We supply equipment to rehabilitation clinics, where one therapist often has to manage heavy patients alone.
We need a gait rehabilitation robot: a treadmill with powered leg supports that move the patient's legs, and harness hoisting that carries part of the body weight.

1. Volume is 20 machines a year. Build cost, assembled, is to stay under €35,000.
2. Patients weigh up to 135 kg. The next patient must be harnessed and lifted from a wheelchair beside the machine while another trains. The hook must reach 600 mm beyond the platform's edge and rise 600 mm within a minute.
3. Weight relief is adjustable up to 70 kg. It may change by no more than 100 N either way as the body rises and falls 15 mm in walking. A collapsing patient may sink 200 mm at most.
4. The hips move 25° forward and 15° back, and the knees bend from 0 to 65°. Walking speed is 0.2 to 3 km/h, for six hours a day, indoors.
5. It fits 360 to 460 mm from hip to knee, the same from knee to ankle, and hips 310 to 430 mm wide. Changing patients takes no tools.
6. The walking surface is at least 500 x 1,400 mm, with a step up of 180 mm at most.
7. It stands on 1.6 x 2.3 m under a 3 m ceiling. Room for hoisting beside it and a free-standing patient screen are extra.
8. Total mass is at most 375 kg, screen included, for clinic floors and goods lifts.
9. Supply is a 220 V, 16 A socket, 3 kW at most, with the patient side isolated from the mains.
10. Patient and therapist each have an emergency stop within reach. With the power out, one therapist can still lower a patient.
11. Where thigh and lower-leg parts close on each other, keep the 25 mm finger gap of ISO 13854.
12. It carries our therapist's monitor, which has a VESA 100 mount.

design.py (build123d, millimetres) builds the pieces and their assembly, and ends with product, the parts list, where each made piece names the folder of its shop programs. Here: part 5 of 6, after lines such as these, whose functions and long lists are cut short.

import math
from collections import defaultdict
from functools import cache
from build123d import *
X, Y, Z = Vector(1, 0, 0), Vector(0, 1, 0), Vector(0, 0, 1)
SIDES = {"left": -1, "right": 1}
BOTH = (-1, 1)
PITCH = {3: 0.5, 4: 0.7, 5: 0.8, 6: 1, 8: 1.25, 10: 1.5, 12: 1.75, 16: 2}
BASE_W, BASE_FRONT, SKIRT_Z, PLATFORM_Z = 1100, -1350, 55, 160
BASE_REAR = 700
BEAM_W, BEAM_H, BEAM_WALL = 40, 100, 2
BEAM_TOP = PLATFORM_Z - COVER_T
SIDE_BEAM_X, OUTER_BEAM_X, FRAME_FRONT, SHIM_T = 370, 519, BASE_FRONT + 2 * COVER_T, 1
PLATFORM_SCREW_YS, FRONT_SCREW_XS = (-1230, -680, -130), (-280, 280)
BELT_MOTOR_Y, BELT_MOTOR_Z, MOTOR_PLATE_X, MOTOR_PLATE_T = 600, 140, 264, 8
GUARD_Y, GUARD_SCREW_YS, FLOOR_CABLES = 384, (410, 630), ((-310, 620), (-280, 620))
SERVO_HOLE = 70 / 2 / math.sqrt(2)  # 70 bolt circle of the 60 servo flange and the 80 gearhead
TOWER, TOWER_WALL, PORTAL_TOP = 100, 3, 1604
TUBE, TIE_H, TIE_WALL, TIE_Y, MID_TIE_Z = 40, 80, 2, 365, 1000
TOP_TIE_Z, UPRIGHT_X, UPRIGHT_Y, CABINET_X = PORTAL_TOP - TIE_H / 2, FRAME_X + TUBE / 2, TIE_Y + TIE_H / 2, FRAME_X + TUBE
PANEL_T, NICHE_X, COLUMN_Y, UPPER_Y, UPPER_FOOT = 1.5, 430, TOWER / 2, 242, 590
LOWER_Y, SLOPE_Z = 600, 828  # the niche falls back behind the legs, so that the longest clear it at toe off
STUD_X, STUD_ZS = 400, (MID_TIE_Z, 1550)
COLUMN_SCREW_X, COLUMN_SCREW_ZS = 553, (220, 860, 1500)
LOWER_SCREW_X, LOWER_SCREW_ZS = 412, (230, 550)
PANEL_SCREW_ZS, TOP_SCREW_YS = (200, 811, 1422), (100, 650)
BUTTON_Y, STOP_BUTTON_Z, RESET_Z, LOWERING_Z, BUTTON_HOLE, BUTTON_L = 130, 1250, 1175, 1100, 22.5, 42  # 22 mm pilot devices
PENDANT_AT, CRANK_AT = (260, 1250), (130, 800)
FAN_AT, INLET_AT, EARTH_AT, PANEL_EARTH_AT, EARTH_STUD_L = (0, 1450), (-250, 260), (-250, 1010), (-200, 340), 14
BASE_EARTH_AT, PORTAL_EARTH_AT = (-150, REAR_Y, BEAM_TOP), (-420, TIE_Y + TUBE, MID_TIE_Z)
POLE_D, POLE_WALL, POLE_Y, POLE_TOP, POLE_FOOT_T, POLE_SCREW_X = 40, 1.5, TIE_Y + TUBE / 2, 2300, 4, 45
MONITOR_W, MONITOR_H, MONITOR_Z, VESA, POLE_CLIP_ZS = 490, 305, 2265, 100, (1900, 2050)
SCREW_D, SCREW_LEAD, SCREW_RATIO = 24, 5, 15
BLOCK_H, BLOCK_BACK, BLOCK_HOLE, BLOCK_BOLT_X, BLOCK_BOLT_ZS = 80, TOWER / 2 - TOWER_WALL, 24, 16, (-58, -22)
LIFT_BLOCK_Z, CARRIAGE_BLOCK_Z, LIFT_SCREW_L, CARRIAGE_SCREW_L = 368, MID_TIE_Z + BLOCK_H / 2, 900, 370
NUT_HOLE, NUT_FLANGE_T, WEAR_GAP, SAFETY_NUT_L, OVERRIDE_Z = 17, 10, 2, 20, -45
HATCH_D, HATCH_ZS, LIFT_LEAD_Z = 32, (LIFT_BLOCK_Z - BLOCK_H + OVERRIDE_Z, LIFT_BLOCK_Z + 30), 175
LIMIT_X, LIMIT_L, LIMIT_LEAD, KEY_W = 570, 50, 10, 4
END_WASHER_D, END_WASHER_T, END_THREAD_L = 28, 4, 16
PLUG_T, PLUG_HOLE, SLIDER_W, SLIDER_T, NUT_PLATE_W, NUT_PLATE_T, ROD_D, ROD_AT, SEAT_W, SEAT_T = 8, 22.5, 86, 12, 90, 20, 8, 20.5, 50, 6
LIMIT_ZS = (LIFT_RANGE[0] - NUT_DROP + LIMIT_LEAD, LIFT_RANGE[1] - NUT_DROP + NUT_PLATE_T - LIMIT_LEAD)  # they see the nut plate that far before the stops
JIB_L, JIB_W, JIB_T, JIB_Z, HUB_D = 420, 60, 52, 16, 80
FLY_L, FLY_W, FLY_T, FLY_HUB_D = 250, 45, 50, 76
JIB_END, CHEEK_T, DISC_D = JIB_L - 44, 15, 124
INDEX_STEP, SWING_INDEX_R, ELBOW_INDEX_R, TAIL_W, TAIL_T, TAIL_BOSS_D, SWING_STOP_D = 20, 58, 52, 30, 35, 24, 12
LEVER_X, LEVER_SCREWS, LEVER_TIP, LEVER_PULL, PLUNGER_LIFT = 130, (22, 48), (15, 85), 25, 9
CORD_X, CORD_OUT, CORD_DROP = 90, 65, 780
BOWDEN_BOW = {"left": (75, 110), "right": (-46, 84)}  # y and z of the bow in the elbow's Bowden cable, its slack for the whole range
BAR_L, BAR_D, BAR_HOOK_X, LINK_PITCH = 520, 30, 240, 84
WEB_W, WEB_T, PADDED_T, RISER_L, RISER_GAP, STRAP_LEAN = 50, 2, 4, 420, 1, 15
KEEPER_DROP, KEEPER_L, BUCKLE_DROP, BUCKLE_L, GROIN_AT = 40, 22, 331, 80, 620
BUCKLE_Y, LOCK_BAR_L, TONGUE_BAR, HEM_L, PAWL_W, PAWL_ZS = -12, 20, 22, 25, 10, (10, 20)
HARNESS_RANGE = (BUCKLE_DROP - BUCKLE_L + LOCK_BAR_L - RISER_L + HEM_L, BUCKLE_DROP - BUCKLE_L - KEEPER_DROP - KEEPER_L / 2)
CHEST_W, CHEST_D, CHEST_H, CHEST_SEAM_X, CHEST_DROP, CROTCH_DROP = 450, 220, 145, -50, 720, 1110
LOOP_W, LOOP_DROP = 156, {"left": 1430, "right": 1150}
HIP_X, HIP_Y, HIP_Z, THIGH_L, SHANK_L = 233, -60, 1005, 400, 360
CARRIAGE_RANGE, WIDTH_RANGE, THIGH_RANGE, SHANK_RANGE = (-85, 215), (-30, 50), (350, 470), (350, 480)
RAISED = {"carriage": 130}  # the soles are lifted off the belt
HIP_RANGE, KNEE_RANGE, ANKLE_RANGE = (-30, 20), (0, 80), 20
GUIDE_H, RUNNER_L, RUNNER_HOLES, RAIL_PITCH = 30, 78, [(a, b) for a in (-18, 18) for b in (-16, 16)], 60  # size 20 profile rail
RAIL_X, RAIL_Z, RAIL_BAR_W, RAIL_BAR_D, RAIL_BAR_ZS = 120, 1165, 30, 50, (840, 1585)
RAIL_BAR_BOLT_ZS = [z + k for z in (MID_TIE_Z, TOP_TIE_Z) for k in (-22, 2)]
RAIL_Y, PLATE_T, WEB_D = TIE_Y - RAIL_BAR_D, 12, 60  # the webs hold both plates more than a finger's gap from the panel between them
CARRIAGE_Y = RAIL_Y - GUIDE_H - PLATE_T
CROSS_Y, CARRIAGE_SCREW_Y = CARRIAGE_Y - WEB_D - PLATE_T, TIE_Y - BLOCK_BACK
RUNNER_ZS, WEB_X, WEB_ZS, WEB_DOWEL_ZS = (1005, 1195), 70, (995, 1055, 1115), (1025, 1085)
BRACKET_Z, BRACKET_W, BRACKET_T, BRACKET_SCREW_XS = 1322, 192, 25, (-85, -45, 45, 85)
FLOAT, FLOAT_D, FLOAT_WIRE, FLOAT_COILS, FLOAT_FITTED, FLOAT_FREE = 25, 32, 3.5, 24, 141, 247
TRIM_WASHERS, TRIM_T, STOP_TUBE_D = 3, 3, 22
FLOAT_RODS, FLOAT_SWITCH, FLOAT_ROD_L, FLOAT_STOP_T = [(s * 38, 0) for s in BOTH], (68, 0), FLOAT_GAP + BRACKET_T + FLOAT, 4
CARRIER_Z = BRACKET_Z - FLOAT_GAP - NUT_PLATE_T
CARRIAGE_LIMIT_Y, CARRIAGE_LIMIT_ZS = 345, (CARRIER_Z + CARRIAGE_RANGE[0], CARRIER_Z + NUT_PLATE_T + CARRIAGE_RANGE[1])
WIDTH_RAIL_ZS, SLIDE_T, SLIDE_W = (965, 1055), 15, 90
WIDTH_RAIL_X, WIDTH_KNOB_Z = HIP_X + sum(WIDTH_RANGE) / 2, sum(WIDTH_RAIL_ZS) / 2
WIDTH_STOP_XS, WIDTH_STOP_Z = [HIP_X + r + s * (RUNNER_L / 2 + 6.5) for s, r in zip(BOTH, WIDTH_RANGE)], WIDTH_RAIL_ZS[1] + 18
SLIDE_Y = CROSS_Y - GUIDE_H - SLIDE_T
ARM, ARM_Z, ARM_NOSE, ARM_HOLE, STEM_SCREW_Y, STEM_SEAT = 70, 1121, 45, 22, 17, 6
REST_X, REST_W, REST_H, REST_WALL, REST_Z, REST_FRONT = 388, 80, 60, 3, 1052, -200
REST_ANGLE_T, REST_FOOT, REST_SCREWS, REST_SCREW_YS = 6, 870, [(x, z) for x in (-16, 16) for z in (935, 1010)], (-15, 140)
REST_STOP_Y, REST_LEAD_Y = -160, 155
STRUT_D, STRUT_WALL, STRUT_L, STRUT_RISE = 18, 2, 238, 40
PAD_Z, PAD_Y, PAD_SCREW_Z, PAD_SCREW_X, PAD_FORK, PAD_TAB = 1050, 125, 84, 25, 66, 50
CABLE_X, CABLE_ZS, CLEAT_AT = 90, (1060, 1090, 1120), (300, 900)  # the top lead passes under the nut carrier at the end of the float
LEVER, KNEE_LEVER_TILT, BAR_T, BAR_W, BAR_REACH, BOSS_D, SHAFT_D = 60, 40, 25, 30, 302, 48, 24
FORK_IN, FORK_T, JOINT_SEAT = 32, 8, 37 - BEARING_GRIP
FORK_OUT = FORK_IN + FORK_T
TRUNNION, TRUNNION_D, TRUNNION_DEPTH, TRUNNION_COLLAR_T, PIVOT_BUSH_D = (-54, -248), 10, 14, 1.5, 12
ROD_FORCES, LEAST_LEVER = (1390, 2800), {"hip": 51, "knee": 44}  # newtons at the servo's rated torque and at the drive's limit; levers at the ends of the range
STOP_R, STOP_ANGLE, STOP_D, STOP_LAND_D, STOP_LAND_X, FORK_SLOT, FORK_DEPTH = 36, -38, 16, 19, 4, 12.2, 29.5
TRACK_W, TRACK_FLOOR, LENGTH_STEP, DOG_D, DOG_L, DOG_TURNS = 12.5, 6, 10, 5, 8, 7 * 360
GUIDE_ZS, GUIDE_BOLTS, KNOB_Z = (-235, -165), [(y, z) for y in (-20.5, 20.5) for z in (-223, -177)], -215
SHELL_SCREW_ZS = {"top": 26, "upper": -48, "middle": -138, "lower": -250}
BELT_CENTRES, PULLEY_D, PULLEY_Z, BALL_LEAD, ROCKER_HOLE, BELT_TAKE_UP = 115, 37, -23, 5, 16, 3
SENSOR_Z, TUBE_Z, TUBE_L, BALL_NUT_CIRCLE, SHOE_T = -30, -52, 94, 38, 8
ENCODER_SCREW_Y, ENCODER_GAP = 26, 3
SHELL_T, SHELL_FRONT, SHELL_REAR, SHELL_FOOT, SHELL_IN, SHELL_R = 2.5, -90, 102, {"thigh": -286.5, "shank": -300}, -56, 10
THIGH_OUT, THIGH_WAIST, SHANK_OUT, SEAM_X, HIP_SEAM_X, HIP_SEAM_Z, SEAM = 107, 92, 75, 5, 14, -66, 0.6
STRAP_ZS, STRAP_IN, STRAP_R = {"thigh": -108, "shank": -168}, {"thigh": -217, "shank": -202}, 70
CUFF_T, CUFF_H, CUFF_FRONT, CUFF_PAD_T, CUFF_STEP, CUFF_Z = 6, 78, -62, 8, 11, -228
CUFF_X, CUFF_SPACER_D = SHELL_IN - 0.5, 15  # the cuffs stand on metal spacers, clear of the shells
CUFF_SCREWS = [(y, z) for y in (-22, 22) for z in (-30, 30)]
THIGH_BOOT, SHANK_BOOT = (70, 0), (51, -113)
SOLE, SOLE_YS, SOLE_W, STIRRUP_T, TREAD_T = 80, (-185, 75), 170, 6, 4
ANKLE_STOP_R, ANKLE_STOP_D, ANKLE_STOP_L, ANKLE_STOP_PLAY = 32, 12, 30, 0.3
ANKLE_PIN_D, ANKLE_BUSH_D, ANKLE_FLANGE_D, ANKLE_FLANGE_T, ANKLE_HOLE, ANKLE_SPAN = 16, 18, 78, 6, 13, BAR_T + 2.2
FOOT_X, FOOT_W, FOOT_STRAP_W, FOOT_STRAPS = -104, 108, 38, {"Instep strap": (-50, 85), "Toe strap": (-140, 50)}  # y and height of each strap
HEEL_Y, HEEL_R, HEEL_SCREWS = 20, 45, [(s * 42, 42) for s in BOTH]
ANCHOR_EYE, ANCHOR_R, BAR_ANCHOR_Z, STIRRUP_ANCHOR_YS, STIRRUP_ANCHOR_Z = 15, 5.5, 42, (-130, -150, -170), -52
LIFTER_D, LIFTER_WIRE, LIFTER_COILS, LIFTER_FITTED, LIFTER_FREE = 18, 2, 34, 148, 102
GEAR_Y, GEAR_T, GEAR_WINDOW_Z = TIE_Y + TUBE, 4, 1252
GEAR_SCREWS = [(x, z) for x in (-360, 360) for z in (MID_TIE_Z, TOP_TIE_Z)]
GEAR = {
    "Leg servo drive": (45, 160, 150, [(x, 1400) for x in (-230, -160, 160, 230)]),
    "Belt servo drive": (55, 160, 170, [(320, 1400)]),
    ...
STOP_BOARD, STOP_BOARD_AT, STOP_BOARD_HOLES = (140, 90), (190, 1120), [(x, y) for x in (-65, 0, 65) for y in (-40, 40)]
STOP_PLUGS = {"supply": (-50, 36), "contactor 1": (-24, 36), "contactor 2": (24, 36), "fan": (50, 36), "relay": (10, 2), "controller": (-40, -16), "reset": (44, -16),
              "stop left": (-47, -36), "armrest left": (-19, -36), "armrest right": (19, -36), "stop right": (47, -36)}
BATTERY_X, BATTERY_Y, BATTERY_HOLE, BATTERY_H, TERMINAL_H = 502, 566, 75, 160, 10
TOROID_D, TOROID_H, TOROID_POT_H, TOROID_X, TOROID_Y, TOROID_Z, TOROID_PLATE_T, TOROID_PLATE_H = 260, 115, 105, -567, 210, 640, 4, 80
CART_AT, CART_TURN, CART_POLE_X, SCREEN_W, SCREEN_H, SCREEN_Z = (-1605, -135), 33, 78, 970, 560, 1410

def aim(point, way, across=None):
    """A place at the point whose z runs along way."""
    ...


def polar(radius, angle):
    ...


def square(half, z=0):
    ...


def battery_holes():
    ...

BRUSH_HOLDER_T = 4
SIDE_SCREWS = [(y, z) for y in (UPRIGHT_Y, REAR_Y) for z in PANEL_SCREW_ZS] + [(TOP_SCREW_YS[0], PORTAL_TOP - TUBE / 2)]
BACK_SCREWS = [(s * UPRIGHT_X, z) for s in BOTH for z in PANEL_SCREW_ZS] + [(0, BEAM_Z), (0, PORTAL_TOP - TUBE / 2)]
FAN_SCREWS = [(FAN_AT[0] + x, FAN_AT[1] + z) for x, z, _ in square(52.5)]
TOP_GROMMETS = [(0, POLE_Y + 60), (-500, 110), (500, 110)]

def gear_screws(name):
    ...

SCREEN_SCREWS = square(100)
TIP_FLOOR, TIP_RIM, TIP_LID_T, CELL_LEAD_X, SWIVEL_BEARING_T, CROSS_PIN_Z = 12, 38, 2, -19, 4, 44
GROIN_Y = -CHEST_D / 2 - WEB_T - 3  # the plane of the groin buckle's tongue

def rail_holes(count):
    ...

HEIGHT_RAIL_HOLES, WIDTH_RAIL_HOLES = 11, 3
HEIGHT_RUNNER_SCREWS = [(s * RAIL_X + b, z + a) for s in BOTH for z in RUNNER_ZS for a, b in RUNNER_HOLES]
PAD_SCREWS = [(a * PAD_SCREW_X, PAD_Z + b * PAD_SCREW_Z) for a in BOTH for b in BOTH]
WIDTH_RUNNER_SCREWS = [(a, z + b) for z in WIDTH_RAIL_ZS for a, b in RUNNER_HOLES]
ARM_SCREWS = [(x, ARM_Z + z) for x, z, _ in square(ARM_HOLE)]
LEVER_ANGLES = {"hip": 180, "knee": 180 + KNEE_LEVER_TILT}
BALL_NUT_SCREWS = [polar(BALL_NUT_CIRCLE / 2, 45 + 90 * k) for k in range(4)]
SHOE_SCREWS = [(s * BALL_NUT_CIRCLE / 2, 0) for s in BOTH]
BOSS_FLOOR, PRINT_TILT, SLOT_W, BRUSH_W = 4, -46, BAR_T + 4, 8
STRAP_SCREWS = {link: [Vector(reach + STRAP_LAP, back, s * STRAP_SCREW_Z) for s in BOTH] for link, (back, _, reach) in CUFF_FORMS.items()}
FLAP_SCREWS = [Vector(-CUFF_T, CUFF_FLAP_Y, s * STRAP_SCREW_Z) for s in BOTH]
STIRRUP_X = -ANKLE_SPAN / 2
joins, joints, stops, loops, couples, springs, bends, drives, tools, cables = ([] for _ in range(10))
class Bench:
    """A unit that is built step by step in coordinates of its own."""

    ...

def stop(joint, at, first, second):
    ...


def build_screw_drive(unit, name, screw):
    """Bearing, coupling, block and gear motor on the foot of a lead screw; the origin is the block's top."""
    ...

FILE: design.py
def build_harness(risers, side, rings):
    """Buckled on the seated patient, clicked to the risers, and drawn up by their tails until the groin straps bear."""
    harness, straps, plane = risers.on(f"harness {side}"), [], (RISER_GAP + WEB_T) / 2
    vest = harness.on(at=Pos(0, plane + BUCKLE_Y, 0))
    for s, strap_ring in zip(BOTH, rings):
        x = s * BAR_HOOK_X
        riser = risers.put("Riser strap", Pos(x, 0, 0), join=("tie", strap_ring), in_place="threaded")  # an eye sewn round the ring
        keeper = risers.put("Adjuster", Pos(x, 0, -KEEPER_DROP), -Z, RISER_L, ("tie", riser))
        catch, latch = harness.pair("Buckle", "Shoulder tongue", None, Pos(x, plane, -BUCKLE_DROP), -Z, RISER_L, aim((x, plane + BUCKLE_Y, -BUCKLE_DROP), Z, X * s))
        hem = risers.put("Tail stop", Pos(x, plane + WEB_T / 2, -RISER_L), Y, 20, ("sew", riser))
        leaning = vest.on(at=Pos(x, 0, -BUCKLE_DROP - TONGUE_BAR) * Rot(0, s * STRAP_LEAN, 0))
        straps.append(leaning.put("Body strap", Pos(), join=("tie", latch), in_place="threaded"))
        groin = Pos(0, GROIN_Y - BUCKLE_Y, -GROIN_AT) * Rot(0, 180, 0)
        joins.extend([straps[-1], half, "tie"] for half in leaning.step([leaning.copy("Buckle", groin), leaning.copy("Groin tongue", groin * Pos(0, BUCKLE_Y, 0))], -Y, 40))  # the strap's ends are threaded through them
    risers.joint(harness.body, "slide", harness.body, (x, plane, -BUCKLE_DROP), Z, range=HARNESS_RANGE, holds_by=[catch, riser])
    for end, other in zip(HARNESS_RANGE, (hem, keeper)):
        stop(harness.body, end, catch, other)
    chest = vest.put("Chest belt" if side == "left" else "Chest belt black", Pos(0, 0, -CHEST_DROP), join=("sew", *straps), in_place="threaded")
    if side == "right":
        vest.put_all("Waist belt", [Pos(0, 0, k * 125 - CHEST_DROP - 20) for k in BOTH], join=("sew", *straps), in_place="threaded")
    for s in BOTH:
        x, back = s * (LOOP_W / 2 + 2), CHEST_D / 2 - PADDED_T - WEB_T
        drop = vest.put(f"Drop strap {side}", Pos(x, back, -CHEST_DROP), join=("sew", chest), in_place="threaded")
        vest.put("Leg loop", Pos(x, back - LOOP_W / 2, -LOOP_DROP[side]), join=("sew", drop), in_place="threaded")

def build_float(drive):
    """The nut bracket on its two rods and springs over the nut carrier."""
    unit, foot = drive.aside("float"), CARRIER_Z + NUT_PLATE_T
    carriage, spots = unit.on("carriage"), [Pos(*p, foot) for p in FLOAT_RODS]
    unit.put("Nut carrier", Pos(0, 0, CARRIER_Z))
    unit.put_all("Float rod", spots, Z, 40)
    unit.screws("Sunk screw M4x30", [(*p, CARRIER_Z) for p in FLOAT_RODS], -Z)
    tubes = unit.put_all("Stop tube", spots, Z, FLOAT_ROD_L + 10)
    for k in range(TRIM_WASHERS):
        unit.put_all("Trim washer", [Pos(*p, foot + k * TRIM_T) for p in FLOAT_RODS], Z, FLOAT_ROD_L + 10)
    for p in FLOAT_RODS:
        spring = unit.put("Float spring", Pos(*p, BRACKET_Z - FLOAT_FITTED), Z, FLOAT_ROD_L + 10)
        springs.append({"copy": spring, "from": [unit.body, unit.point(*p, BRACKET_Z - FLOAT_FITTED)], "to": [carriage.body, unit.point(*p, BRACKET_Z)]})
    top = carriage.aside("nut bracket")
    bracket = top.put("Nut bracket", Pos(0, 0, BRACKET_Z))
    top.put("Limit switch", aim((*FLOAT_SWITCH, BRACKET_Z + BRACKET_T - 1), -Z), -Z, LIMIT_L)
    top.put("Thin nut M8x1", Pos(*FLOAT_SWITCH, BRACKET_Z + BRACKET_T - 8), Z, 20)
    top.put("Thin nut M8x1", aim((*FLOAT_SWITCH, BRACKET_Z), -Z), -Z, LIMIT_L)
    unit.fit(top, Z, FLOAT_ROD_L)
    strip = unit.put("Float stop", Pos(0, 0, foot + FLOAT_ROD_L), Z, 30)
    unit.screws("Button screw M4x12", [(*p, foot + FLOAT_ROD_L + FLOAT_STOP_T) for p in FLOAT_RODS], Z)
    unit.joint("float", "slide", carriage.body, (0, 0, BRACKET_Z), Z, range=[-FLOAT, FLOAT], after=RAISED)
    stop("float", -FLOAT, bracket, tubes[0])
    stop("float", FLOAT, bracket, strip)
    return unit


def build_carriage(site):
    for s in BOTH:
        bar = site.aside(f"rail bar {s + 2}", at=Pos(s * RAIL_X, RAIL_Y, 0))
        bar.put("Rail bar")
        _, *runners = bar.step([bar.copy("Height rail", aim((0, 0, RAIL_Z), -Y, Z)), *[bar.copy("Height runner", aim((0, 0, z), -Y, Z), "carriage") for z in RUNNER_ZS]], -Y, 50)
        for k in BOTH:  # the runners are pushed to the rail's other half
            parked = {copy: [0, 0, RAIL_Z - k * 140 + j * 45 - z] for copy, j, z in zip(runners, BOTH, RUNNER_ZS)}
            bar.screws("Cap screw M5x20", [(0, -9, RAIL_Z + z) for z in rail_holes(HEIGHT_RAIL_HOLES) if (z >= 0) == (k > 0)], -Y, aside=parked)
        site.fit(bar, -Y, 450)
    site.screws("Cap screw M8x55", [(s * RAIL_X, GEAR_Y, z) for s in BOTH for z in RAIL_BAR_BOLT_ZS], Y)
    site.put_all("Limit switch", [aim((BRACKET_W / 2 + 1, CARRIAGE_LIMIT_Y, z), X) for z in CARRIAGE_LIMIT_ZS], X, 50)
    site.screws("Thin nut M8x1", [(RAIL_X + RAIL_BAR_W / 2, CARRIAGE_LIMIT_Y, z) for z in CARRIAGE_LIMIT_ZS], X)
    drive = site.aside("carriage drive", "carriage nut", Pos(0, CARRIAGE_SCREW_Y, 0))
    nut, screw = drive.pair("Carriage nut", "Carriage screw", "carriage screw", Pos(0, 0, CARRIER_Z), None, moving_at=Pos(0, 0, CARRIAGE_BLOCK_Z))
    drive.fit(build_float(drive), Z, 300)
    drive.screws("Cap screw M6x25", square(NUT_HOLE, CARRIER_Z - NUT_FLANGE_T), -Z)
    tip = drive.on("carriage screw", Pos(0, 0, CARRIAGE_BLOCK_Z + CARRIAGE_SCREW_L))
    tip.put("End washer", Pos(), Z, 20)
    tip.screws("Button screw M10x16", [(0, 0, END_WASHER_T)], Z)
    build_screw_drive(drive.on("frame", Pos(0, 0, CARRIAGE_BLOCK_Z)), "carriage", screw)
    site.fit(drive, -Y, 450)
    site.screws("Cap screw M8x50", [(s * BLOCK_BOLT_X, GEAR_Y, CARRIAGE_BLOCK_Z + z) for s in BOTH for z in BLOCK_BOLT_ZS], Y)
    carriage = site.on("carriage")
    face = carriage.aside("carriage plate", at=Pos(0, CARRIAGE_Y, 0))
    plate = face.put("Carriage plate")
    face.put_all("Plate grommet", [aim((s * CABLE_X, 0, z), Y) for s in BOTH for z in CABLE_ZS], Y, 30, ("snap", plate))
    carriage.fit(face, -Y, 400)
    carriage.screws("Cap screw M5x18", [(x, CARRIAGE_Y, z) for x, z in HEIGHT_RUNNER_SCREWS], -Y)
    carriage.screws("Button screw M8x30", [(x, CARRIAGE_Y, BRACKET_Z + BRACKET_T / 2) for x in BRACKET_SCREW_XS], -Y)
    shortest = {f"{link} {side} {joint}": value for side in SIDES for link, cut in (("thigh", THIGH_RANGE[0] - THIGH_L), ("shank", SHANK_RANGE[0] - SHANK_L)) for joint, value in (("clamp", DOG_TURNS), ("length", cut))}
    # The shortest legs reach the belt at the foot of this range; under longer ones the float switch ends the descent sooner.
    site.joint("carriage", "slide", drive.body, (0, CARRIAGE_SCREW_Y, CARRIER_Z), Z, range=CARRIAGE_RANGE, after={**shortest, "float": FLOAT})
    couples.append({"follows": "carriage screw", "drive": "carriage", "ratio": -360 / SCREW_LEAD, "between": [screw, nut], "unit": True})


def build_cross_plate(site):
    """The part of the carriage in front of the panel: width rails, back pad and armrests."""
    unit = site.aside("cross plate", "carriage", Pos(0, CROSS_Y, 0))
    plate = unit.put("Cross plate")
    unit.put_all("Plate grommet", [aim((s * CABLE_X, PLATE_T, z), -Y) for s in BOTH for z in CABLE_ZS], -Y, 30, ("snap", plate))
    webs = []
    for side, s in SIDES.items():
        for z in WIDTH_RAIL_ZS:
            _, runner_copy = unit.pair("Width rail", "Width runner", f"hip slide {side}", aim((s * WIDTH_RAIL_X, 0, z), -Y), -Y, 50, aim((s * HIP_X, 0, z), -Y))
            unit.screws("Cap screw M5x20", [(s * WIDTH_RAIL_X + k * RAIL_PITCH, -9, z) for k in BOTH], -Y)
            unit.screws("Cap screw M5x20", [(s * WIDTH_RAIL_X, -9, z)], -Y, aside={runner_copy: [-s * 36, 0, 0]})
        for end, head in zip(WIDTH_RANGE, unit.screws("Cap screw M8x12", [(s * x, 0, WIDTH_STOP_Z) for x in WIDTH_STOP_XS], -Y)):
            stop(f"width {side}", end, runner_copy, head)
        unit.put("Cable cleat", Pos(s * CLEAT_AT[0], 0, CLEAT_AT[1]), -Y, 50)
        unit.screws("Cap screw M5x35", [(s * CLEAT_AT[0], -24, CLEAT_AT[1])], -Y)
        dowels = unit.put_all("Dowel 6x20", [aim((s * WEB_X, PLATE_T - 10, z), Y) for z in WEB_DOWEL_ZS], Y, 30, ("press", plate))
        webs.append(unit.put("Carriage web", Pos(s * WEB_X, PLATE_T, WEB_ZS[1]), Y, 60, ("press", *dowels)))
        unit.put_all("Dowel 6x20", [aim((s * WEB_X, PLATE_T + WEB_D - 10, z), Y) for z in WEB_DOWEL_ZS], Y, 30, ("press", webs[-1]))
    carriage = site.on("carriage")
    carriage.fit(unit, -Y, 400)
    for k, (s, web) in enumerate(zip(BOTH, webs)):
        through = carriage.screws("Cap screw M8x90", [(s * WEB_X, CROSS_Y, z) for z in WEB_ZS], -Y)
        bends.extend([f"Slot brush-{k + 1}", copy] for copy in (web, *through))
    pad = carriage.on(at=Pos(0, PAD_Y, PAD_Z))
    pad.rivet_nuts(6, [(s * PAD_SCREW_X, PAD_TAB - 12, PAD_FORK) for s in BOTH], Z, pad.put("Pad bracket", Pos(), -Y, 300))
    carriage.screws("Button screw M6x12", [(x, CROSS_Y - 3, z) for x, z in PAD_SCREWS], -Y)
    pad.put("Back pad", Pos(), -Y, 300)
    pad.screws("Button screw M6x12", [(s * PAD_SCREW_X, PAD_TAB - 12, PAD_FORK + 3) for s in BOTH], Z)
    for side, s in SIDES.items():
        rest = carriage.aside(f"armrest {side}", at=Pos(s * REST_X, 0, REST_Z))
        bracket = rest.aside(f"armrest bracket {side}")
        angle = bracket.put("Armrest angle", Pos(0, CROSS_Y, 0))
        foot = (0, CROSS_Y - REST_ANGLE_T, -REST_ANGLE_T - polar(STRUT_L, STRUT_RISE)[1])
        bracket.put("Armrest strut", aim(foot, (0, *polar(1, 180 - STRUT_RISE)), (0, *polar(1, 90 - STRUT_RISE))), X, 50, ("weld", angle))  # TIG
        tube = rest.put("Armrest", Pos(0, 0, REST_H / 2))
        rest.rivet_nuts(6, [(0, y, 0) for y in REST_SCREW_YS], -Z, tube)
        rest.fit(bracket, -Z, 40)
        rest.screws("Button screw M6x16", [(0, y, -REST_ANGLE_T) for y in REST_SCREW_YS], -Z)
        wall = s * (REST_W / 2 - REST_WALL)
        rest.put("Stop button", aim((s * REST_W / 2, REST_STOP_Y, REST_H / 2), X * s), X * s, 50)
        rest.put("Button nut", aim((wall, REST_STOP_Y, REST_H / 2), X * -s), [X * (-40 * s), Y * -100])
        rest.put("Blanking plug", aim((-wall, REST_STOP_Y, REST_H / 2), X * -s), X * -s, 20, ("snap", tube))
        rest.put("Wall grommet", Pos(0, REST_LEAD_Y, REST_H - REST_WALL), Z, 20, ("snap", tube))
        rest.put("Armrest plug", Pos(0, REST_FRONT, REST_H / 2), -Y, 30, ("press", tube))
        rest.put("Armrest plug", Pos(0, CROSS_Y - 12, REST_H / 2) * Rot(0, 0, 180), Y, 30, ("press", tube))
        carriage.fit(rest, -Y, 300)
        carriage.screws("Cap screw M8x18", [(s * REST_X + x, CROSS_Y - REST_ANGLE_T, z) for x, z in REST_SCREWS], -Y)


def build_actuator(link, name, pin):
    """Servo, belt and ball screw on their rocker, with the push rod that ends at the lever's pin."""
    reach = Vector(0, *pin) - Vector(0, *TRUNNION)
    unit = link.aside(f"{name} actuator", f"{name} rocker", aim((0, *TRUNNION), reach, X))
    spindle, rotor, rod = unit.on(f"{name} screw"), unit.on(f"{name} rotor", Pos(0, BELT_CENTRES, 0)), unit.on(f"{name} rod", Pos(0, 0, reach.length))
    carrier = unit.put("Rocker")
    for k in BOTH:
        unit.put("Trunnion pin", aim((k * (FORK_IN - 1), 0, 0), X * k), X * k, 20, ("press", carrier))
    _, inner = unit.pair("Screw bearing outer", "Screw bearing inner", spindle.body, Pos(0, 0, -6), Z, 30)
    unit.put("Rocker cap", Pos(0, 0, 10), Z, 20)
    unit.screws("Button screw M4x12", square(ROCKER_HOLE, 13), Z)
    push = rod.aside(f"{name} push rod")
    nut, screw = push.pair("Ball nut", "Ball screw", spindle.body, Pos(0, 0, TUBE_Z - TUBE_L), None, moving_at=Pos(0, 0, -reach.length))
    push.put("Push tube", Pos(0, 0, TUBE_Z - TUBE_L), Z)
    push.screws("Cap screw M5x20", [(*p, TUBE_Z - TUBE_L - 10) for p in BALL_NUT_SCREWS], -Z)
    push.put("Nut shoe", Pos(0, 0, TUBE_Z - TUBE_L + 10), Z)
    push.screws("Cap screw M4x16", [(*p, TUBE_Z - TUBE_L + 10 + SHOE_T) for p in SHOE_SCREWS], Z)
    push.put("Force sensor", Pos(0, 0, SENSOR_Z), Z, 30)
    end = push.aside(f"{name} rod end")
    end.put("Rod end")
    end.put("Thin nut M8", Pos(0, 0, SENSOR_Z), -Z, 20)
    push.fit(end, Z, 20)
    unit.fit(push, Z, 70)
    joins.append([inner, screw, "press"])
    driven = spindle.put("Screw pulley", Pos(0, 0, PULLEY_Z), -Z, 40)
    spindle.screws("Set screw M4x10", [(15.5, 0, PULLEY_Z)], X)
    spindle.screws("Thin nut M10x1", [(0, 0, PULLEY_Z - 9)], -Z)
    motor = unit.pair("Leg servo", "Leg servo rotor", rotor.body, Pos(0, BELT_CENTRES, -2), Z, 50)
    for fastener, z, way in (("Cap screw M4x20", 5, Z), ("Washer M4", -10, -Z), ("Hex nut M4", -10.8, -Z)):
        unit.on(at=Pos(0, BELT_CENTRES, 0)).screws(fastener, square(SERVO_HOLE, z), way)
    driver = rotor.put("Servo pulley", Pos(0, 0, PULLEY_Z), -Z, 40)
    rotor.screws("Set screw M4x10", [(16.5, 0, PULLEY_Z)], X)
    belt = unit.put("Toothed belt", Pos(0, 0, PULLEY_Z), in_place="wound")  # endless, and slipped on with the second pulley
    link.fit(unit, -Z, 100)

    link.joint(unit.body, "hinge", unit.body, (0, *TRUNNION), X)
    unit.joint(rod.body, "slide", rod.body, (0, 0, reach.length), Z)
    unit.joint(spindle.body, "hinge", spindle.body, (0, 0, 0), Z)
    unit.joint(rotor.body, "hinge", rotor.body, (0, BELT_CENTRES, 0), Z)
    couples.append({"follows": spindle.body, "drive": rod.body, "ratio": -360 / BALL_LEAD, "between": [screw, nut], "unit": True})
    couples.append({"follows": rotor.body, "drive": spindle.body, "between": [driver, driven], "belt": belt})
    rated, peak = (round(force * LEAST_LEVER[name.split()[0]] / 1000) for force in ROD_FORCES)
    drives.append({"joint": name, "by": motor, "rated": rated, "peak": peak, "speed": int(math.degrees(3000 / 60 * BALL_LEAD / LEVER)), "brake": True})
    return unit, rod


def build_module(link, joint, side, s, parent):
    """A thigh or shank round the knuckle that it hangs on; parent is the knuckle's body."""
    name, kind = f"{joint} {side}", link.body.split()[0]
    fixed, pin, out = link.on(parent), polar(LEVER, LEVER_ANGLES[joint]), X * s
    boss = fixed.put("Hip knuckle" if joint == "hip" else "Knee bar")
    if joint == "hip":
        fixed.put("Hip shroud", Pos(), Z, 100, ("glue", boss))
    shaft = fixed.put("Joint shaft", aim((0, 0, 0), out), out, 70, ("press", boss))
    fixed.put("Magnet 6x2.5", aim((s * (FORK_OUT - 2.5), 0, 0), out), out, 10, ("glue", shaft))
    rocker, rod = build_actuator(link, name, pin)
    fixed.put("Dowel 8x24", aim((-12, *pin), X), X, 50, ("press", boss))
    for k in BOTH:
        plate = link.aside(f"{name} plate {k + 2}")
        cheek_plate = plate.put("Side plate", Pos(k * (FORK_IN + FORK_T / 2), 0, 0))
        outer, inner = plate.pair("Joint bearing outer", "Joint bearing inner", parent, aim((k * (FORK_IN - 2), 0, 0), X * k), X * -k, 20)
        joins.extend([[outer, cheek_plate, "press"], [inner, shaft, "press"]])
        plate.put("Pivot bush", aim((k * FORK_IN, *TRUNNION), X * k), X * -k, 20, ("press", cheek_plate))
        if k < 0:
            bar = plate.put("Stop bar", aim((0, *polar(STOP_R, STOP_ANGLE)), X), X, 20)
            plate.screws("Button screw M8x20", [(-FORK_OUT, *polar(STOP_R, STOP_ANGLE))], -X)
            plate.put("Stop sleeve", aim((0, *polar(STOP_R, STOP_ANGLE)), X), X, 60, ("glue", bar))
            plate.screws("Cap screw M6x90", [(-FORK_OUT, *p) for p in GUIDE_BOLTS], -X)
            plate.put("Guide half", Rot(0, 0, 180), X, 100)
        link.fit(plate, X * k, 110)
        if k < 0:
            link.put("Guide half", Pos(), X, 70)
    link.screws("Lock nut M6", [(FORK_OUT, *p) for p in GUIDE_BOLTS], X)
    link.screws("Button screw M8x20", [(FORK_OUT, *polar(STOP_R, STOP_ANGLE))], X)
    link.screws("Board spacer", [(s * FORK_OUT, k * ENCODER_SCREW_Y, 0) for k in BOTH], out)
    link.put("Encoder board", aim((s * (FORK_OUT + ENCODER_GAP), 0, 0), out, Y * s), out, 20)
    link.screws("Button screw M3x12", [(s * (FORK_OUT + ENCODER_GAP + 1.6), k * ENCODER_SCREW_Y, 0) for k in BOTH], out)

    wells = lambda k, *names: [(k * (FORK_OUT + BOSS_FLOOR), 0, SHELL_SCREW_ZS[n]) for n in names]
    upright = Rot(0, -s * PRINT_TILT, 0)
    outer_shell = link.put(f"{kind.title()} outer {side}", upright, out, 80)
    link.screws("Cap screw M4x12", wells(s, "upper", "middle", "lower"), out)
    inner_shell = link.put(f"{kind.title()} inner {side}", upright, -out, 80)
    if joint == "hip":
        link.put(f"Hip cover {side}", upright, -out, 80)
    link.screws("Cap screw M4x12", wells(-s, "upper", "lower", *["top"] * (joint == "hip")), -out)
    if joint == "knee":
        for k, half in ((s, outer_shell), (-s, inner_shell)):
            link.put("Knee brush", Pos(k * (SLOT_W + BRUSH_W) / 2, 0, 0), Z, 60, ("glue", half))
    boot, way = ((s * THIGH_BOOT[0], THIGH_BOOT[1], SHELL_FOOT[kind]), -Z) if joint == "hip" else ((s * SHANK_OUT, *SHANK_BOOT), out)
    link.put("Cable boot", aim(boot, way), way, 20, ("snap", outer_shell))

    # The foot clears the niche's wall at full bend once the hip is flexed.
    fixed.joint(name, "hinge", link.body, (0, 0, 0), X, **{"range": HIP_RANGE, "after": RAISED} if joint == "hip" else {"range": KNEE_RANGE, "after": {**RAISED, f"hip {side}": -10}})
    if joint == "knee":
        stop(name, 0, boss, bar)
    loops.append({"between": [f"{name} rod", parent], "at": link.point(0, *pin), "axis": [1, 0, 0]})
    return boss, (link, rocker, rod)


def fit_clamp(bench, name, knob, tip, way, depth, work, release=180):
    """A star knob that bears on the work; gives what the clamped slide is held and freed by."""
    copy = bench.on(name).put(knob, aim(tip, way), way, 120)
    bench.joint(name, "screw", name, tip, way, pitch=PITCH[8], range=[0, 360 * (depth // PITCH[8] + 1)], comes_out=True)
    return {"after": {name: release, **RAISED}, "holds_by": [copy, work]}


def fit_length(link, lower, s, bar, body, knob, travel):
    """The next link's bar goes into the guide; a stop screw keeps it in, and the knob's dog point sets the length."""
    name, out = f"{link.body} length", X * s
    link.fit(lower, -Z, BAR_REACH)
    link.screws("Washer M8", [(-s * FORK_OUT, 0, KNOB_Z)], -out)
    screw, = link.screws("Cap screw M8x35", [(-s * (FORK_OUT + 1.6), 0, KNOB_Z)], -out)
    clamp = fit_clamp(link, f"{link.body} clamp", knob, (s * TRACK_FLOOR, 0, KNOB_Z), out, FORK_IN - TRACK_FLOOR, bar, DOG_TURNS)
    link.joint(name, "slide", body, (0, 0, KNOB_Z), -Z, range=travel, **clamp)
    for end in travel:
        stop(name, end, bar, screw)


def fit_cuff(link, side, s, flap, strap):
    """Cuff, flap and strap close round the leg and are screwed to metal; the band round the shell only steadies it."""
    kind = link.body.split()[0]
    handed = Rot(0, 90 - 90 * s, 0)
    unit = link.aside(f"{link.body} cuff", at=Pos(s * CUFF_X, 0, CUFF_Z) * handed)
    unit.put(f"{kind.title()} pad", Pos(), (-X - Y).normalized(), 50, ("glue", unit.put(f"{kind.title()} cuff")))
    for name, spots, way in ((flap, FLAP_SCREWS, -X), (strap, STRAP_SCREWS[kind], Y)):
        unit.put(name, Pos(), Z, 100)
        unit.screws("Washer M4", [p + way * WEB_T for p in spots], way)
        unit.screws("Button screw M4x8", [p + way * (WEB_T + 0.8) for p in spots], way)
    link.screws("Cuff spacer", [(-s * FORK_OUT, y, CUFF_Z + z) for y, z in CUFF_SCREWS], X * -s, ("glue", f"{kind.title()} inner {side}-1"))
    link.fit(unit, X * -s, 30)
    link.screws("Cap screw M5x30", [(s * (CUFF_X - CUFF_T), y, CUFF_Z + z) for y, z in CUFF_SCREWS], X * -s)
    link.put(f"{kind.title()} strap", Pos(0, 0, STRAP_ZS[kind]) * handed, join=("glue", f"{kind.title()} outer {side}-1"), in_place="wound")  # it clings to self-adhesive hook tape and peels off


def build_ankle(unit, s):
    bar = unit.put("Ankle bar")
    for k in BOTH:
        unit.put("Ankle bush", aim((k * BAR_T / 2, 0, 0), X * -k), X * k, 20, ("press", bar))
    pin = unit.put("Ankle stop", aim((s * (STIRRUP_X - STIRRUP_T + ANKLE_STOP_PLAY), 0, ANKLE_STOP_R), X * s), X * -s, 30, ("press", bar))
    tools.append({"on": bar, "at": unit.point(0, 0, 0), "payload_kg": 8})  # shank and foot of a patient of 135 kg
    return bar, pin


def fit_foot(unit, side, s, pin):
    """The stirrup with its straps and its lifter spring goes on once the leg hangs on the carriage."""
    out, wall = X * s, s * (STIRRUP_X - STIRRUP_T)
    foot = unit.aside(f"stirrup {side}", f"foot {side}")
    stirrup, sole = foot.put(f"Stirrup {side}"), foot.on(at=Pos(s * FOOT_X, 0, -SOLE))
    foot.put("Ankle pin", aim((wall, 0, 0), out), -out, 40)
    foot.screws("Sunk screw M6x12", [(wall - s * ANKLE_FLANGE_T, y, z) for y, z, _ in square(ANKLE_HOLE)], -out)
    sole.put("Heel cup", Pos(0, HEEL_Y, 0), Z, 30)
    sole.screws("Button screw M4x10", [(x, HEEL_Y + y, 4) for x, y in HEEL_SCREWS], Z)
    sole.put("Tread", Pos(0, 0, -STIRRUP_T), -Z, 30, ("glue", stirrup))
    for name, (y, _) in FOOT_STRAPS.items():
        sole.put(name, Pos(0, y, 0), join=("glue", stirrup), in_place="threaded")
    top, low = Vector(0, -BAR_W / 2, BAR_ANCHOR_Z), Vector(s * STIRRUP_X, STIRRUP_ANCHOR_YS[1], STIRRUP_ANCHOR_Z)
    eyes = top - Y * ANCHOR_EYE, low + out * ANCHOR_EYE
    way = (eyes[1] - eyes[0]).normalized()
    foot.put("Spring anchor", aim(low, out, (0, way.Y, way.Z)), out, 20)
    unit.fit(foot, [out * -40, Y * -600])
    turning = unit.on(foot.body)
    turning.screws("Washer M10", [(s * ANKLE_SPAN / 2, 0, 0)], out)
    turning.screws("Button screw M10x16", [(s * (ANKLE_SPAN / 2 + 2), 0, 0)], out)
    unit.put("Spring anchor", aim(top, -Y, Z), -Y, 20)
    start = (eyes[0] + eyes[1] - way * LIFTER_FITTED) / 2
    spring = unit.put("Lifter spring", aim(start, way) * Rot(0, 0, 45), out, 30)
    springs.append({"copy": spring, "from": [unit.body, unit.point(start)], "to": [foot.body, unit.point(start + way * LIFTER_FITTED)]})
    unit.joint(f"ankle {side}", "hinge", foot.body, (0, 0, 0), X, range=[-ANKLE_RANGE, ANKLE_RANGE], after=RAISED)
    for k in BOTH:
        stop(f"ankle {side}", k * ANKLE_RANGE, stirrup, pin)


def build_leg(site, side, s):
    leg = site.aside(f"leg {side}", f"hip slide {side}", Pos(s * HIP_X, 0, 0))
    thigh = leg.on(f"thigh {side}", Pos(0, HIP_Y, HIP_Z))
    _, hip = build_module(thigh, "hip", side, s, leg.body)
    shank = thigh.aside(f"shank {side}", f"shank {side}", Pos(0, 0, -THIGH_L))
    knee_bar, knee = build_module(shank, "knee", side, s, f"knee bar {side}")
    ankle = shank.aside(f"ankle {side}", f"ankle bar {side}", Pos(0, 0, -SHANK_L))
    ankle_bar, ankle_stop = build_ankle(ankle, s)
    fit_length(shank, ankle, s, ankle_bar, ankle.body, "Shank knob", [n - SHANK_L for n in SHANK_RANGE])
    fit_cuff(shank, side, s, "Calf flap", "Calf strap")
    fit_length(thigh, shank, s, knee_bar, f"knee bar {side}", "Long knob", [n - THIGH_L for n in THIGH_RANGE])
    fit_cuff(thigh, side, s, "Cuff flap", "Cuff strap")
    arm = leg.aside(f"hip arm {side}")
    arm.put("Hip arm", Pos(0, HIP_Y, ARM_Z))
    arm.put("Width slide", Pos(0, SLIDE_Y, 0), Y, 40)
    arm.screws("Cap screw M8x35", [(x, SLIDE_Y + SLIDE_T, z) for x, z in ARM_SCREWS], Y)
    site.fit(arm, -Y, 500)
    slide = site.on(leg.body, Pos(s * HIP_X, 0, 0))
    slide.screws("Cap screw M5x22", [(x, SLIDE_Y, z) for x, z in WIDTH_RUNNER_SCREWS], -Y)
    clamp = fit_clamp(slide, f"width {side} clamp", "Short knob", (0, CROSS_Y, WIDTH_KNOB_Z), -Y, GUIDE_H + SLIDE_T, "Cross plate-1")
    site.fit(leg, [Z * -(STEM_SEAT + 2), Y * -600])
    slide.screws("Cap screw M10x80", [(0, HIP_Y + k * STEM_SCREW_Y, ARM_Z + ARM / 2) for k in BOTH], Z)
    fit_foot(site.on(ankle.body, ankle.at), side, s, ankle_stop)
    site.on("carriage").joint(f"width {side}", "slide", leg.body, (s * HIP_X, CROSS_Y, WIDTH_KNOB_Z), X * s, range=WIDTH_RANGE, **clamp)
    return hip, knee


def build_electrics(site):
    toroid = site.on(at=aim((TOROID_X, TOROID_Y, TOROID_Z), X, Z))
    toroid.put("Transformer", Pos(), [Z * 60, Y * 600])
    toroid.screws("Bolt M10x130", [(0, 0, -TOROID_PLATE_T)], -Z)
    toroid.screws("Washer M10", [(0, 0, TOROID_POT_H)], Z)
    toroid.screws("Lock nut M10", [(0, 0, TOROID_POT_H + 2)], Z)
    site.put("Battery", Pos(BATTERY_X, BATTERY_Y, BEAM_TOP), X, 250)
    site.screws("Cap screw M6x16", [(x, y, BEAM_TOP + 3) for x in (SIDE_BEAM_X, OUTER_BEAM_X) for _, y, _ in battery_holes()], Z)
    unit = site.aside("gear plate", at=Pos(0, GEAR_Y, 0))
    plate = unit.put("Gear plate")
    posts = [(STOP_BOARD_AT[0] + x, STOP_BOARD_AT[1] + z) for x, z in STOP_BOARD_HOLES]
    unit.put_all("Standoff M3x10", [aim((x, 0, z), Y) for x, z in posts], -Y, 20, ("press", plate))
    unit.put("Stop board", aim((STOP_BOARD_AT[0], 10, STOP_BOARD_AT[1]), Y), Y, 30)
    unit.screws("Button screw M3x8", [(x, 11.6, z) for x, z in posts], Y)
    for name, (_, _, _, spots) in GEAR.items():
        unit.put_all(name, [Pos(x, GEAR_T, z) for x, z in spots], Y, 200)
        unit.screws("Button screw M4x8", [(x, GEAR_T + 3, z) for x, z in gear_screws(name)], Y)
    unit.put("Earth stud", aim((EARTH_AT[0], GEAR_T, EARTH_AT[1]), Y), Y, 200, ("press", plate))
    site.fit(unit, [Y * 12, Z * -30, Y * 400])
    site.put_all("Button screw M4x12", [aim((x, GEAR_Y + GEAR_T, z), Y) for x, z in GEAR_SCREWS], [Y * 14, Z * -30, Y * 400])


def build_front_covers(site):
    site.put("Front cover", Pos(0, BASE_FRONT, PLATFORM_Z), Z, 150)
    site.screws("Button screw M4x12", [(x, FRAME_FRONT + BEAM_W / 2, PLATFORM_Z) for x in FRONT_SCREW_XS], Z)
    for side, s in SIDES.items():
        site.put(f"Platform cover {side}", Pos(0, 0, PLATFORM_Z), Z, 150)
        site.screws("Button screw M4x12", [(s * x, y, PLATFORM_Z) for x in (SIDE_BEAM_X, OUTER_BEAM_X) for y in PLATFORM_SCREW_YS], Z)
        column = site.aside(f"column {side}")
        sheet = column.put(f"Column shell {side}")
        column.screws("Clinch nut M4", [(s * LOWER_SCREW_X, LOWER_Y + 2 * PANEL_T, z) for z in LOWER_SCREW_ZS], Y, ("press", sheet))
        site.fit(column, [X * (-21 * s), Z * 3, Y * -700])
        site.screws("Button screw M4x5", [(s * COLUMN_SCREW_X, COLUMN_Y + PANEL_T, z) for z in COLUMN_SCREW_ZS], Y)
    site.put("Lower panel", Pos(0, LOWER_Y, 0), -Y, 480)
    site.screws("Button screw M4x8", [(s * LOWER_SCREW_X, LOWER_Y, z) for s in BOTH for z in LOWER_SCREW_ZS], -Y)
    upper = site.aside("upper panel", at=Pos(0, UPPER_Y, 0))
    sheet = upper.put("Upper panel")
    upper.put_all("Slot brush", [aim((0, PANEL_T + BRUSH_HOLDER_T / 2, 0), Z, X * s) for s in BOTH], Y, 20, ("glue", sheet))
    site.fit(upper, -Y, 600)
    site.screws("Button screw M5x10", [(s * STUD_X, UPPER_Y, z) for s in BOTH for z in STUD_ZS], -Y)


def build_rear_covers(site):
    for side, s in SIDES.items():
        panel = site.aside(f"side panel {side}")
        sheet, face = panel.put("Side panel", Pos(s * (CABINET_X + PANEL_T / 2), 0, 0)), s * (CABINET_X + PANEL_T)
        for name, z in (("Stop button", STOP_BUTTON_Z), ("Reset button" if s < 0 else "Pendant socket", RESET_Z), ("Lowering button", LOWERING_Z)):
            panel.put(name, aim((face, BUTTON_Y, z), X * s), X * s, 50)
            panel.put("Button nut", aim((s * CABINET_X, BUTTON_Y, z), X * -s), X * -s, 50)
        clip = panel.put("Crank clip", aim((face, *CRANK_AT), Z, X * s), X * s, 30, ("glue", sheet))
        panel.put("Hand crank", aim((face + s * 12, *CRANK_AT), Z, Y), [Z * 120, X * (s * 50)], join=("clamp", clip))
        if s > 0:
            holster = panel.put("Pendant holster", Pos(face, *PENDANT_AT), X, 50, ("glue", sheet))
            panel.put("Pendant", Pos(face, *PENDANT_AT), Z, 130, ("rests", holster))
        site.fit(panel, X * s, 120)
        site.screws("Button screw M4x12", [(s * (CABINET_X + PANEL_T), y, z) for y, z in SIDE_SCREWS], X * s)
    back = site.aside("back panel", at=Pos(0, BASE_REAR, 0))
    sheet = back.put("Back panel")
    back.put("Earth stud", aim((PANEL_EARTH_AT[0], 0, PANEL_EARTH_AT[1]), -Y), -Y, 30, ("press", sheet))
    back.put("Fan", Pos(FAN_AT[0], 0, FAN_AT[1]), -Y, 30)
    back.put("Mains inlet", Pos(INLET_AT[0], 0, INLET_AT[1]), -Y, 30)
    back.screws("Button screw M4x8", [(x, PANEL_T, z) for x, z in FAN_SCREWS + [(INLET_AT[0] + s * 36, INLET_AT[1]) for s in BOTH]], Y)
    site.fit(back, Y)
    site.screws("Button screw M4x12", [(x, BASE_REAR + PANEL_T, z) for x, z in BACK_SCREWS], Y)
    top = site.put("Top cover", Pos(0, 0, PORTAL_TOP), [Z * 10, Y * 700])
    site.screws("Button screw M4x12", [(s * UPRIGHT_X, y, PORTAL_TOP + PANEL_T) for s in BOTH for y in TOP_SCREW_YS], Z)
    site.put_all("Grommet", [Pos(x, y, PORTAL_TOP) for x, y in TOP_GROMMETS], Z, 20, ("snap", top))
    mast = site.aside("monitor", at=Pos(0, POLE_Y, 0))
    foot = mast.put("Pole foot", Pos(0, 0, PORTAL_TOP + PANEL_T))
    pole = mast.put("Monitor pole", Pos(0, 0, PORTAL_TOP + PANEL_T + POLE_FOOT_T), Z, 30, ("weld", foot))
    face = Pos(0, -POLE_D / 2 - 3, MONITOR_Z)
    mast.put("Monitor plate", face, -Y, 30, ("weld", pole))
    mast.put_all("Pole clip", [Pos(0, 0, z) for z in POLE_CLIP_ZS], -X, 60, ("clamp", pole))
    mast.pair("Monitor", "Monitor glass", "frame", face, -Y, 30)
    mast.screws("Button screw M4x10", [(x, -POLE_D / 2, MONITOR_Z + z) for x, z, _ in square(VESA / 2)], Y)
    site.fit(mast, Z, 100)
    site.screws("Cap screw M6x16", [(s * POLE_SCREW_X, POLE_Y, PORTAL_TOP + PANEL_T + POLE_FOOT_T) for s in BOTH], Z)


def build_cart(site):
    cart = site.aside("screen cart", at=Pos(*CART_AT) * Rot(0, 0, CART_TURN))
    cart.put("Cart")
    cart.pair("Screen", "Screen glass", "frame", Pos(0, -30, SCREEN_Z), -Y, 50)
    cart.screws("Cap screw M6x16", [(2 * x, -24, SCREEN_Z + z) for x, z, _ in SCREEN_SCREWS], Y)
    site.fit(cart, -X, 300)
    return cart


# ---------------------------------------------------------------- cables

WIRE_Y, DROP_Y, DROP_Z, LANE_X, BUTTON_BACK = 630, 590, 850, 480, CABINET_X + PANEL_T - BUTTON_L
LEG_CABLE_D, SENSOR_CABLE_D, LOOM_R, SOCKET = 9, 4, 32, (BELT_CENTRES - 15, 141)

def lay(d, *stretches, finish="black rubber"):
    """A cable along stretches (bench, corner, ...); a corner is rounded to 3.2 d, or to its fourth number."""
    corners = [(bench.body, Vector(bench.point(*p[:3])), p[3] if p[3:] else 3.2 * d) for bench, *points in stretches for p in points]
    ways = [(b[1] - a[1]).normalized() for a, b in zip(corners, corners[1:])]
    through = []
    for (body, p, radius), before, after in zip(corners, ways[:1] + ways, ways + ways[-1:]):
        reach = radius * math.tan(math.radians(before.get_angle(after)) / 2)
        spots = [(p - before * reach, before), (p + after * reach, after)] if reach > 0.5 else [(p, after)]
        through += [[body, [round(v, 2) for v in spot], [round(v, 4) for v in way]] for spot, way in spots]
    cables.append({"d": d, "finish": finish, "through": through})


def abreast(offset, *stretches):
    """The stretches of one cable of a loom, which runs that far beside the loom's middle."""
    corners = [(bench.body, Vector(bench.point(*p[:3])), p[3] if p[3:] else LOOM_R) for bench, *points in stretches for p in points]
    ways = [(b[1] - a[1]).normalized() for a, b in zip(corners, corners[1:])]
    beside = ways[0].cross(Y).normalized() * offset
    for (body, p, radius), before, after in zip(corners, ways[:1] + ways, ways + ways[-1:]):
        mitre = beside - before * beside.dot(after) / (1 + before.dot(after))
        inward = beside.dot(after) / max(before.cross(after).length, 1e-6)
        yield Bench("loom", body), (*(p + mitre), radius - inward)
        beside = mitre - after * mitre.dot(after)


def terminal(name, k=0, row=0):
    """A point on the terminal strip of a unit on the gear plate."""
    _, _, depth, spots = GEAR[name]
    return spots[k][0], GEAR_Y + GEAR_T + depth + 10, spots[k][1] + row


def board_terminal(name):
    x, y = STOP_PLUGS[name]
    return STOP_BOARD_AT[0] + x, GEAR_Y + 23.6, STOP_BOARD_AT[1] - y


def transformer_terminal(k):
    return TOROID_X + TOROID_H / 2, TOROID_Y + 24 * k - 36, TOROID_Z + TOROID_D / 2 + 2 * TERMINAL_H


def behind(p, y=WIRE_Y):
    return p[0], y, p[2]


def to_button(site, d, a, y, s, z):
    """From a terminal, through the column, to the back of a button in a side panel."""
    lay(d, (site, a, behind(a, y), (s * LANE_X, y, z), (s * LANE_X, BUTTON_Y, z), (s * BUTTON_BACK, BUTTON_Y, z)), finish="grey plastic")


def wire_cabinet(site):
    def link(d, a, b, y=WIRE_Y):
        lay(d, (site, a, behind(a, y), behind(b, y), b), finish="grey plastic")

    def drop(d, a, b, z=DROP_Z):
        """From a terminal down to the top of a unit in a column."""
        lay(d, (site, a, behind(a, DROP_Y), (a[0], DROP_Y, z), *dict.fromkeys((b[0], y, z) for y in (BATTERY_Y, b[1])), b), finish="grey plastic")

    inlet_y = BASE_REAR - 40
    link(9, (INLET_AT[0] + 10, inlet_y, INLET_AT[1]), terminal("Mains filter", row=-30), 620)
    stud = (EARTH_AT[0], GEAR_Y + GEAR_T + EARTH_STUD_L, EARTH_AT[1])
    for a, y in (((INLET_AT[0] - 10, inlet_y, INLET_AT[1]), 635), ((PANEL_EARTH_AT[0], BASE_REAR - EARTH_STUD_L, PANEL_EARTH_AT[1]), 650)):
        lay(4, (site, a, behind(a, y), behind(stud, y), stud), finish="#7fae2a plastic")
    portal, base = tuple(Vector(PORTAL_EARTH_AT) + Y * EARTH_STUD_L), tuple(Vector(BASE_EARTH_AT) + Z * EARTH_STUD_L)
    for way in ((portal, behind(portal, 450), behind(stud, 450)), (base, (*base[:2], 800), behind(stud, 680))):
        lay(4, (site, *way, stud), finish="#7fae2a plastic")
    for k, (d, a) in enumerate(((7, terminal("Power supply", row=-45)), (9, terminal("Mains filter", row=30)), (9, terminal("Contactor", row=-22)))):
        drop(d, a, transformer_terminal(k), DROP_Z + 12 * (3 - k))
    drop(8, terminal("Power supply", row=-30), (BATTERY_X, BATTERY_Y, BEAM_TOP + BATTERY_H + TERMINAL_H))
    link(8, terminal("Contactor"), terminal("Contactor", 1), 535)
    servos = [("Leg servo drive", k) for k in range(4)] + [("Belt servo drive", 0)]
    for n, unit in enumerate(servos):
        link(7, terminal("Contactor", 1, 14 + 3 * n), terminal(*unit, -35), WIRE_Y + 8 * n - 10)
    for a, b in zip(servos, servos[1:]):  # the shared DC bus
        link(6, terminal(*a, -2), terminal(*b, -14), 608)
    link(6, terminal("Brake resistor", row=60), terminal("Belt servo drive", row=62), WIRE_Y + 25)
    for k in range(3):
        link(7, terminal("Contactor", 1, -13 - 3 * k), terminal("Screw driver", k, 12), WIRE_Y + 8 * k - 5)
    link(8, terminal("Power supply", row=40), terminal("Fuse block", row=-30), 600)
    link(8, terminal("Fuse block", row=-20), terminal("Contactor", 0, 12), 565)
    link(8, terminal("Contactor", 0, -9), terminal("Contactor", 1, -9), 535)
    link(5, terminal("Fuse block", row=30), terminal("Motion controller", row=-58), 580)
    logic = [("Fuse block", 0), *servos[::-1]]
    for a, b in zip(logic, logic[1:]):
        link(4, terminal(*a, 20), terminal(*b, 10), 608)
    bus = [("Motion controller", 0), *[("Screw driver", k) for k in (1, 0, 2)], *servos[::-1]]
    for a, b in zip(bus, bus[1:]):
        link(5, terminal(*a, 40), terminal(*b, 30), 608)
    for d, name, other, y in ((5, "supply", terminal("Fuse block", row=10), 520), (6, "contactor 1", terminal("Contactor", 0, 24), 550), (6, "contactor 2", terminal("Contactor", 1, -26), 530),
                              (5, "controller", terminal("Motion controller", row=-48), 510), (9, "relay", terminal("Safety relay"), 565)):
        link(d, board_terminal(name), other, y)
    for k, colour in zip(BOTH, ("red", "black")):
        a, b = (tuple(Vector(p) + X * (2.5 * k)) for p in (board_terminal("fan"), (FAN_AT[0] + 40, BASE_REAR - 25, FAN_AT[1] - 54)))
        lay(2, (site, a, behind(a, 595), behind(b, 595), b), finish=f"{colour} plastic")


def wire_controls(site):
    to_button(site, 4, board_terminal("reset"), 580, -1, RESET_Z)
    to_button(site, 5, terminal("Motion controller", row=-26), 610, 1, RESET_Z)
    face, (y, z) = CABINET_X + PANEL_T, PENDANT_AT
    lay(5, (site, (face + 18, y, z), (face + 18, y, 300, 35), (face + 50, y - 70, 300, 35), (face + 50, BUTTON_Y, RESET_Z), (face + 30, BUTTON_Y, RESET_Z)))
    for side, s in SIDES.items():
        to_button(site, 5, board_terminal(f"stop {side}"), 570, s, STOP_BUTTON_Z)
        a, x, z, inside = board_terminal(f"armrest {side}"), s * CABLE_X, CABLE_ZS[2], REST_Z + REST_H / 2
        lay(4, (site, a, behind(a, 470), (a[0], 470, 930), (x, 490, 900), (x, 490, 794), (x, TIE_Y - 7, 794)),
            (site.on("carriage"), (x, TIE_Y - 7, z), (x, CROSS_Y - 16, z), (s * 350, CROSS_Y - 16, z), (s * REST_X, REST_LEAD_Y, z), (s * REST_X, REST_LEAD_Y, inside),
             (s * (REST_X - 22), REST_STOP_Y, inside), (s * (REST_X + REST_W / 2 - BUTTON_L), REST_STOP_Y, inside)), finish="grey plastic")


def wire_motors(site):
    a, socket = terminal("Belt servo drive", row=-60), (MOTOR_PLATE_X - 200, BELT_MOTOR_Y + 47, BELT_MOTOR_Z + 12)
    lay(11, (site, a, behind(a, 660), (a[0], 660, 600), (*socket[:2], 300), socket))
    for s, k in zip(BOTH, (0, 2)):
        to_button(site, 4, terminal("Screw driver", k), 550, s, LOWERING_Z)
        a = terminal("Screw driver", k, -38)
        lay(8, (site, a, behind(a, 540), (s * LANE_X, 540, a[2]), (s * LANE_X, 420, 900), (s * LANE_X, 420, LIFT_LEAD_Z), (s * LIMIT_X, 130, LIFT_LEAD_Z), (s * LIMIT_X, 20, LIFT_LEAD_Z)))
        for row, z in zip((-24, -10), LIMIT_ZS):
            a = terminal("Screw driver", k, row)
            lay(4, (site, a, behind(a, 510), (s * 500, 510, a[2]), (s * 500, 300, z), (s * LIMIT_X, 130, z), (s * LIMIT_X, BLOCK_BACK + LIMIT_L, z)))
    a, z = terminal("Screw driver", 1, -38), CARRIAGE_BLOCK_Z - BLOCK_H - 150
    lay(8, (site, a, behind(a, 540), (a[0], 540, z), (0, 540, z), (0, CARRIAGE_SCREW_Y + 28.5, z)))
    for row, z in zip((-24, -10), CARRIAGE_LIMIT_ZS):
        a = terminal("Screw driver", 1, row)
        lay(4, (site, a, behind(a, 675), (410, 675, a[2]), (410, CARRIAGE_LIMIT_Y, z), (BRACKET_W / 2 + 1 + LIMIT_L, CARRIAGE_LIMIT_Y, z)))
    a, x, y, z = terminal("Screw driver", 1), FLOAT_SWITCH[0], CARRIAGE_SCREW_Y + FLOAT_SWITCH[1], BRACKET_Z + BRACKET_T - 1 - LIMIT_L
    lay(4, (site, a, behind(a, 520), (a[0], 520, GEAR_WINDOW_Z), (0, 520, GEAR_WINDOW_Z), (0, POLE_Y, GEAR_WINDOW_Z), (0, POLE_Y, 1100, 30), (x, POLE_Y, 1100, 30)),
        (site.on("carriage"), (x, POLE_Y, z - 14), (x, y, z - 14), (x, y, z)))


def wire_screens(site, cart):
    x, y = TOP_GROMMETS[0]
    back, lane = POLE_Y - POLE_D / 2 - 3, POLE_Y + POLE_D / 2 + 7
    low, high = POLE_CLIP_ZS
    looped = (x, lane, low + 20), (x + 38, lane, (low + high) / 2), (x, lane, high - 20), (x, lane, high + 20)
    lay(8, (site, (x, y, GEAR["Motion controller"][3][0][1] + 75), (x, y, 1700), (x, lane, 1780), *looped, (45, lane, MONITOR_Z - 80), (45, back, MONITOR_Z - 80)))
    signal, mains = terminal("Motion controller", row=-36), transformer_terminal(3)
    starts = (signal, behind(signal, 665), (FLOOR_CABLES[0][0], 665, 1200)), (mains, (*mains[:2], DROP_Z), (mains[0], 400, DROP_Z), (mains[0], 640, 560))
    for k, (start, grip) in enumerate(zip(starts, FLOOR_CABLES)):
        x, y = CART_POLE_X + 10 * k, 32 + 10 * k
        lay(9, (site, *start, (*grip, 560), (*grip, 5), (60 * k - 420, 300, 5, 100), (-760, 150 - 30 * k, 5, 100), (-1000, 60 - 90 * k, 50 - 45 * k, 200)),
            (cart, (480, -60 - 60 * k, 5, 60), (400, 14 * k, 270 - 90 * k, 70), (230, y - 12, 157), (x, y, 157), (x, 45, 600), (x, 45, 1000), (40 * k, 45, SCREEN_Z - 200), (40 * k, -30, SCREEN_Z - 200)))


def wire_jib(site, side, s, head, jib, fly, mount):
    out = -s * (JIB_W / 2 + 27)
    for k, name, arm, x, z, way in ((s, "elbow", fly, ELBOW_INDEX_R, FLY_T, [(290, out, 31, 60), (JIB_L - 30, *BOWDEN_BOW[side], 60)]),
                                    (-s, "swing", jib, -SWING_INDEX_R, TAIL_T, [(295, out, 21, 40), (285, out, -70, 40), (110, out, -70, 50), (70, out, 68, 30)])):
        lay(5, (mount.on(f"release {side}"), (12.5, 5 * k, 41)), (mount, (50, 5 * k, 27)), (jib, *way), (arm, (x, 0, z + 33)), (arm.on(f"{name} lock {side}"), (x, 0, z)))
    tip, eye_x = (LEVER_TIP[0], 20 + LEVER_TIP[1]), CORD_X - LEVER_X
    lay(3, (mount.on(f"release {side}"), (tip[0], -8 * s, tip[1]), (tip[0], 20 * s, tip[1])), (mount, (eye_x, 20 * s, CORD_OUT), (eye_x, -s * (JIB_T / 2 + CORD_DROP + 15), CORD_OUT)), finish="grey fabric")  # pull cord
    x, y = TOP_GROMMETS[1 + (s > 0)]
    slack = [(-800, 110, 1980, 130), (-640, 110, 1800, 40), (-590, 170, 2090, 25), (-490, y, 1850, 100)] if s < 0 else [(620, 560, 1800, 60), (560, 560, 1650, 60)]
    lay(4, (fly, (FLY_L + CELL_LEAD_X, 0, TIP_FLOOR + 15), (FLY_L + CELL_LEAD_X, 0, 71), (150, 0, 54), (ELBOW_INDEX_R + 15, 18, 58), (25, 18, 73)),
        (jib, (JIB_L - 40, 0, 73), (JIB_END - 85, 0, 73), (230, 0, 25), (150, 0, 25), (CORD_X + 10, 0, 62)),
        (head, (0, 0, 94), (s * 95, 70, 94, 20), (s * 95, 80, -30), (0, 60, -130)), (site, *slack, (x, y, PORTAL_TOP + 50), (x, y, 1490), (s * 450, 500, 1505), (s * 40, 500, 1505), behind(terminal("Motion controller", row=55 + 4 * s), 500), terminal("Motion controller", row=55 + 4 * s)))
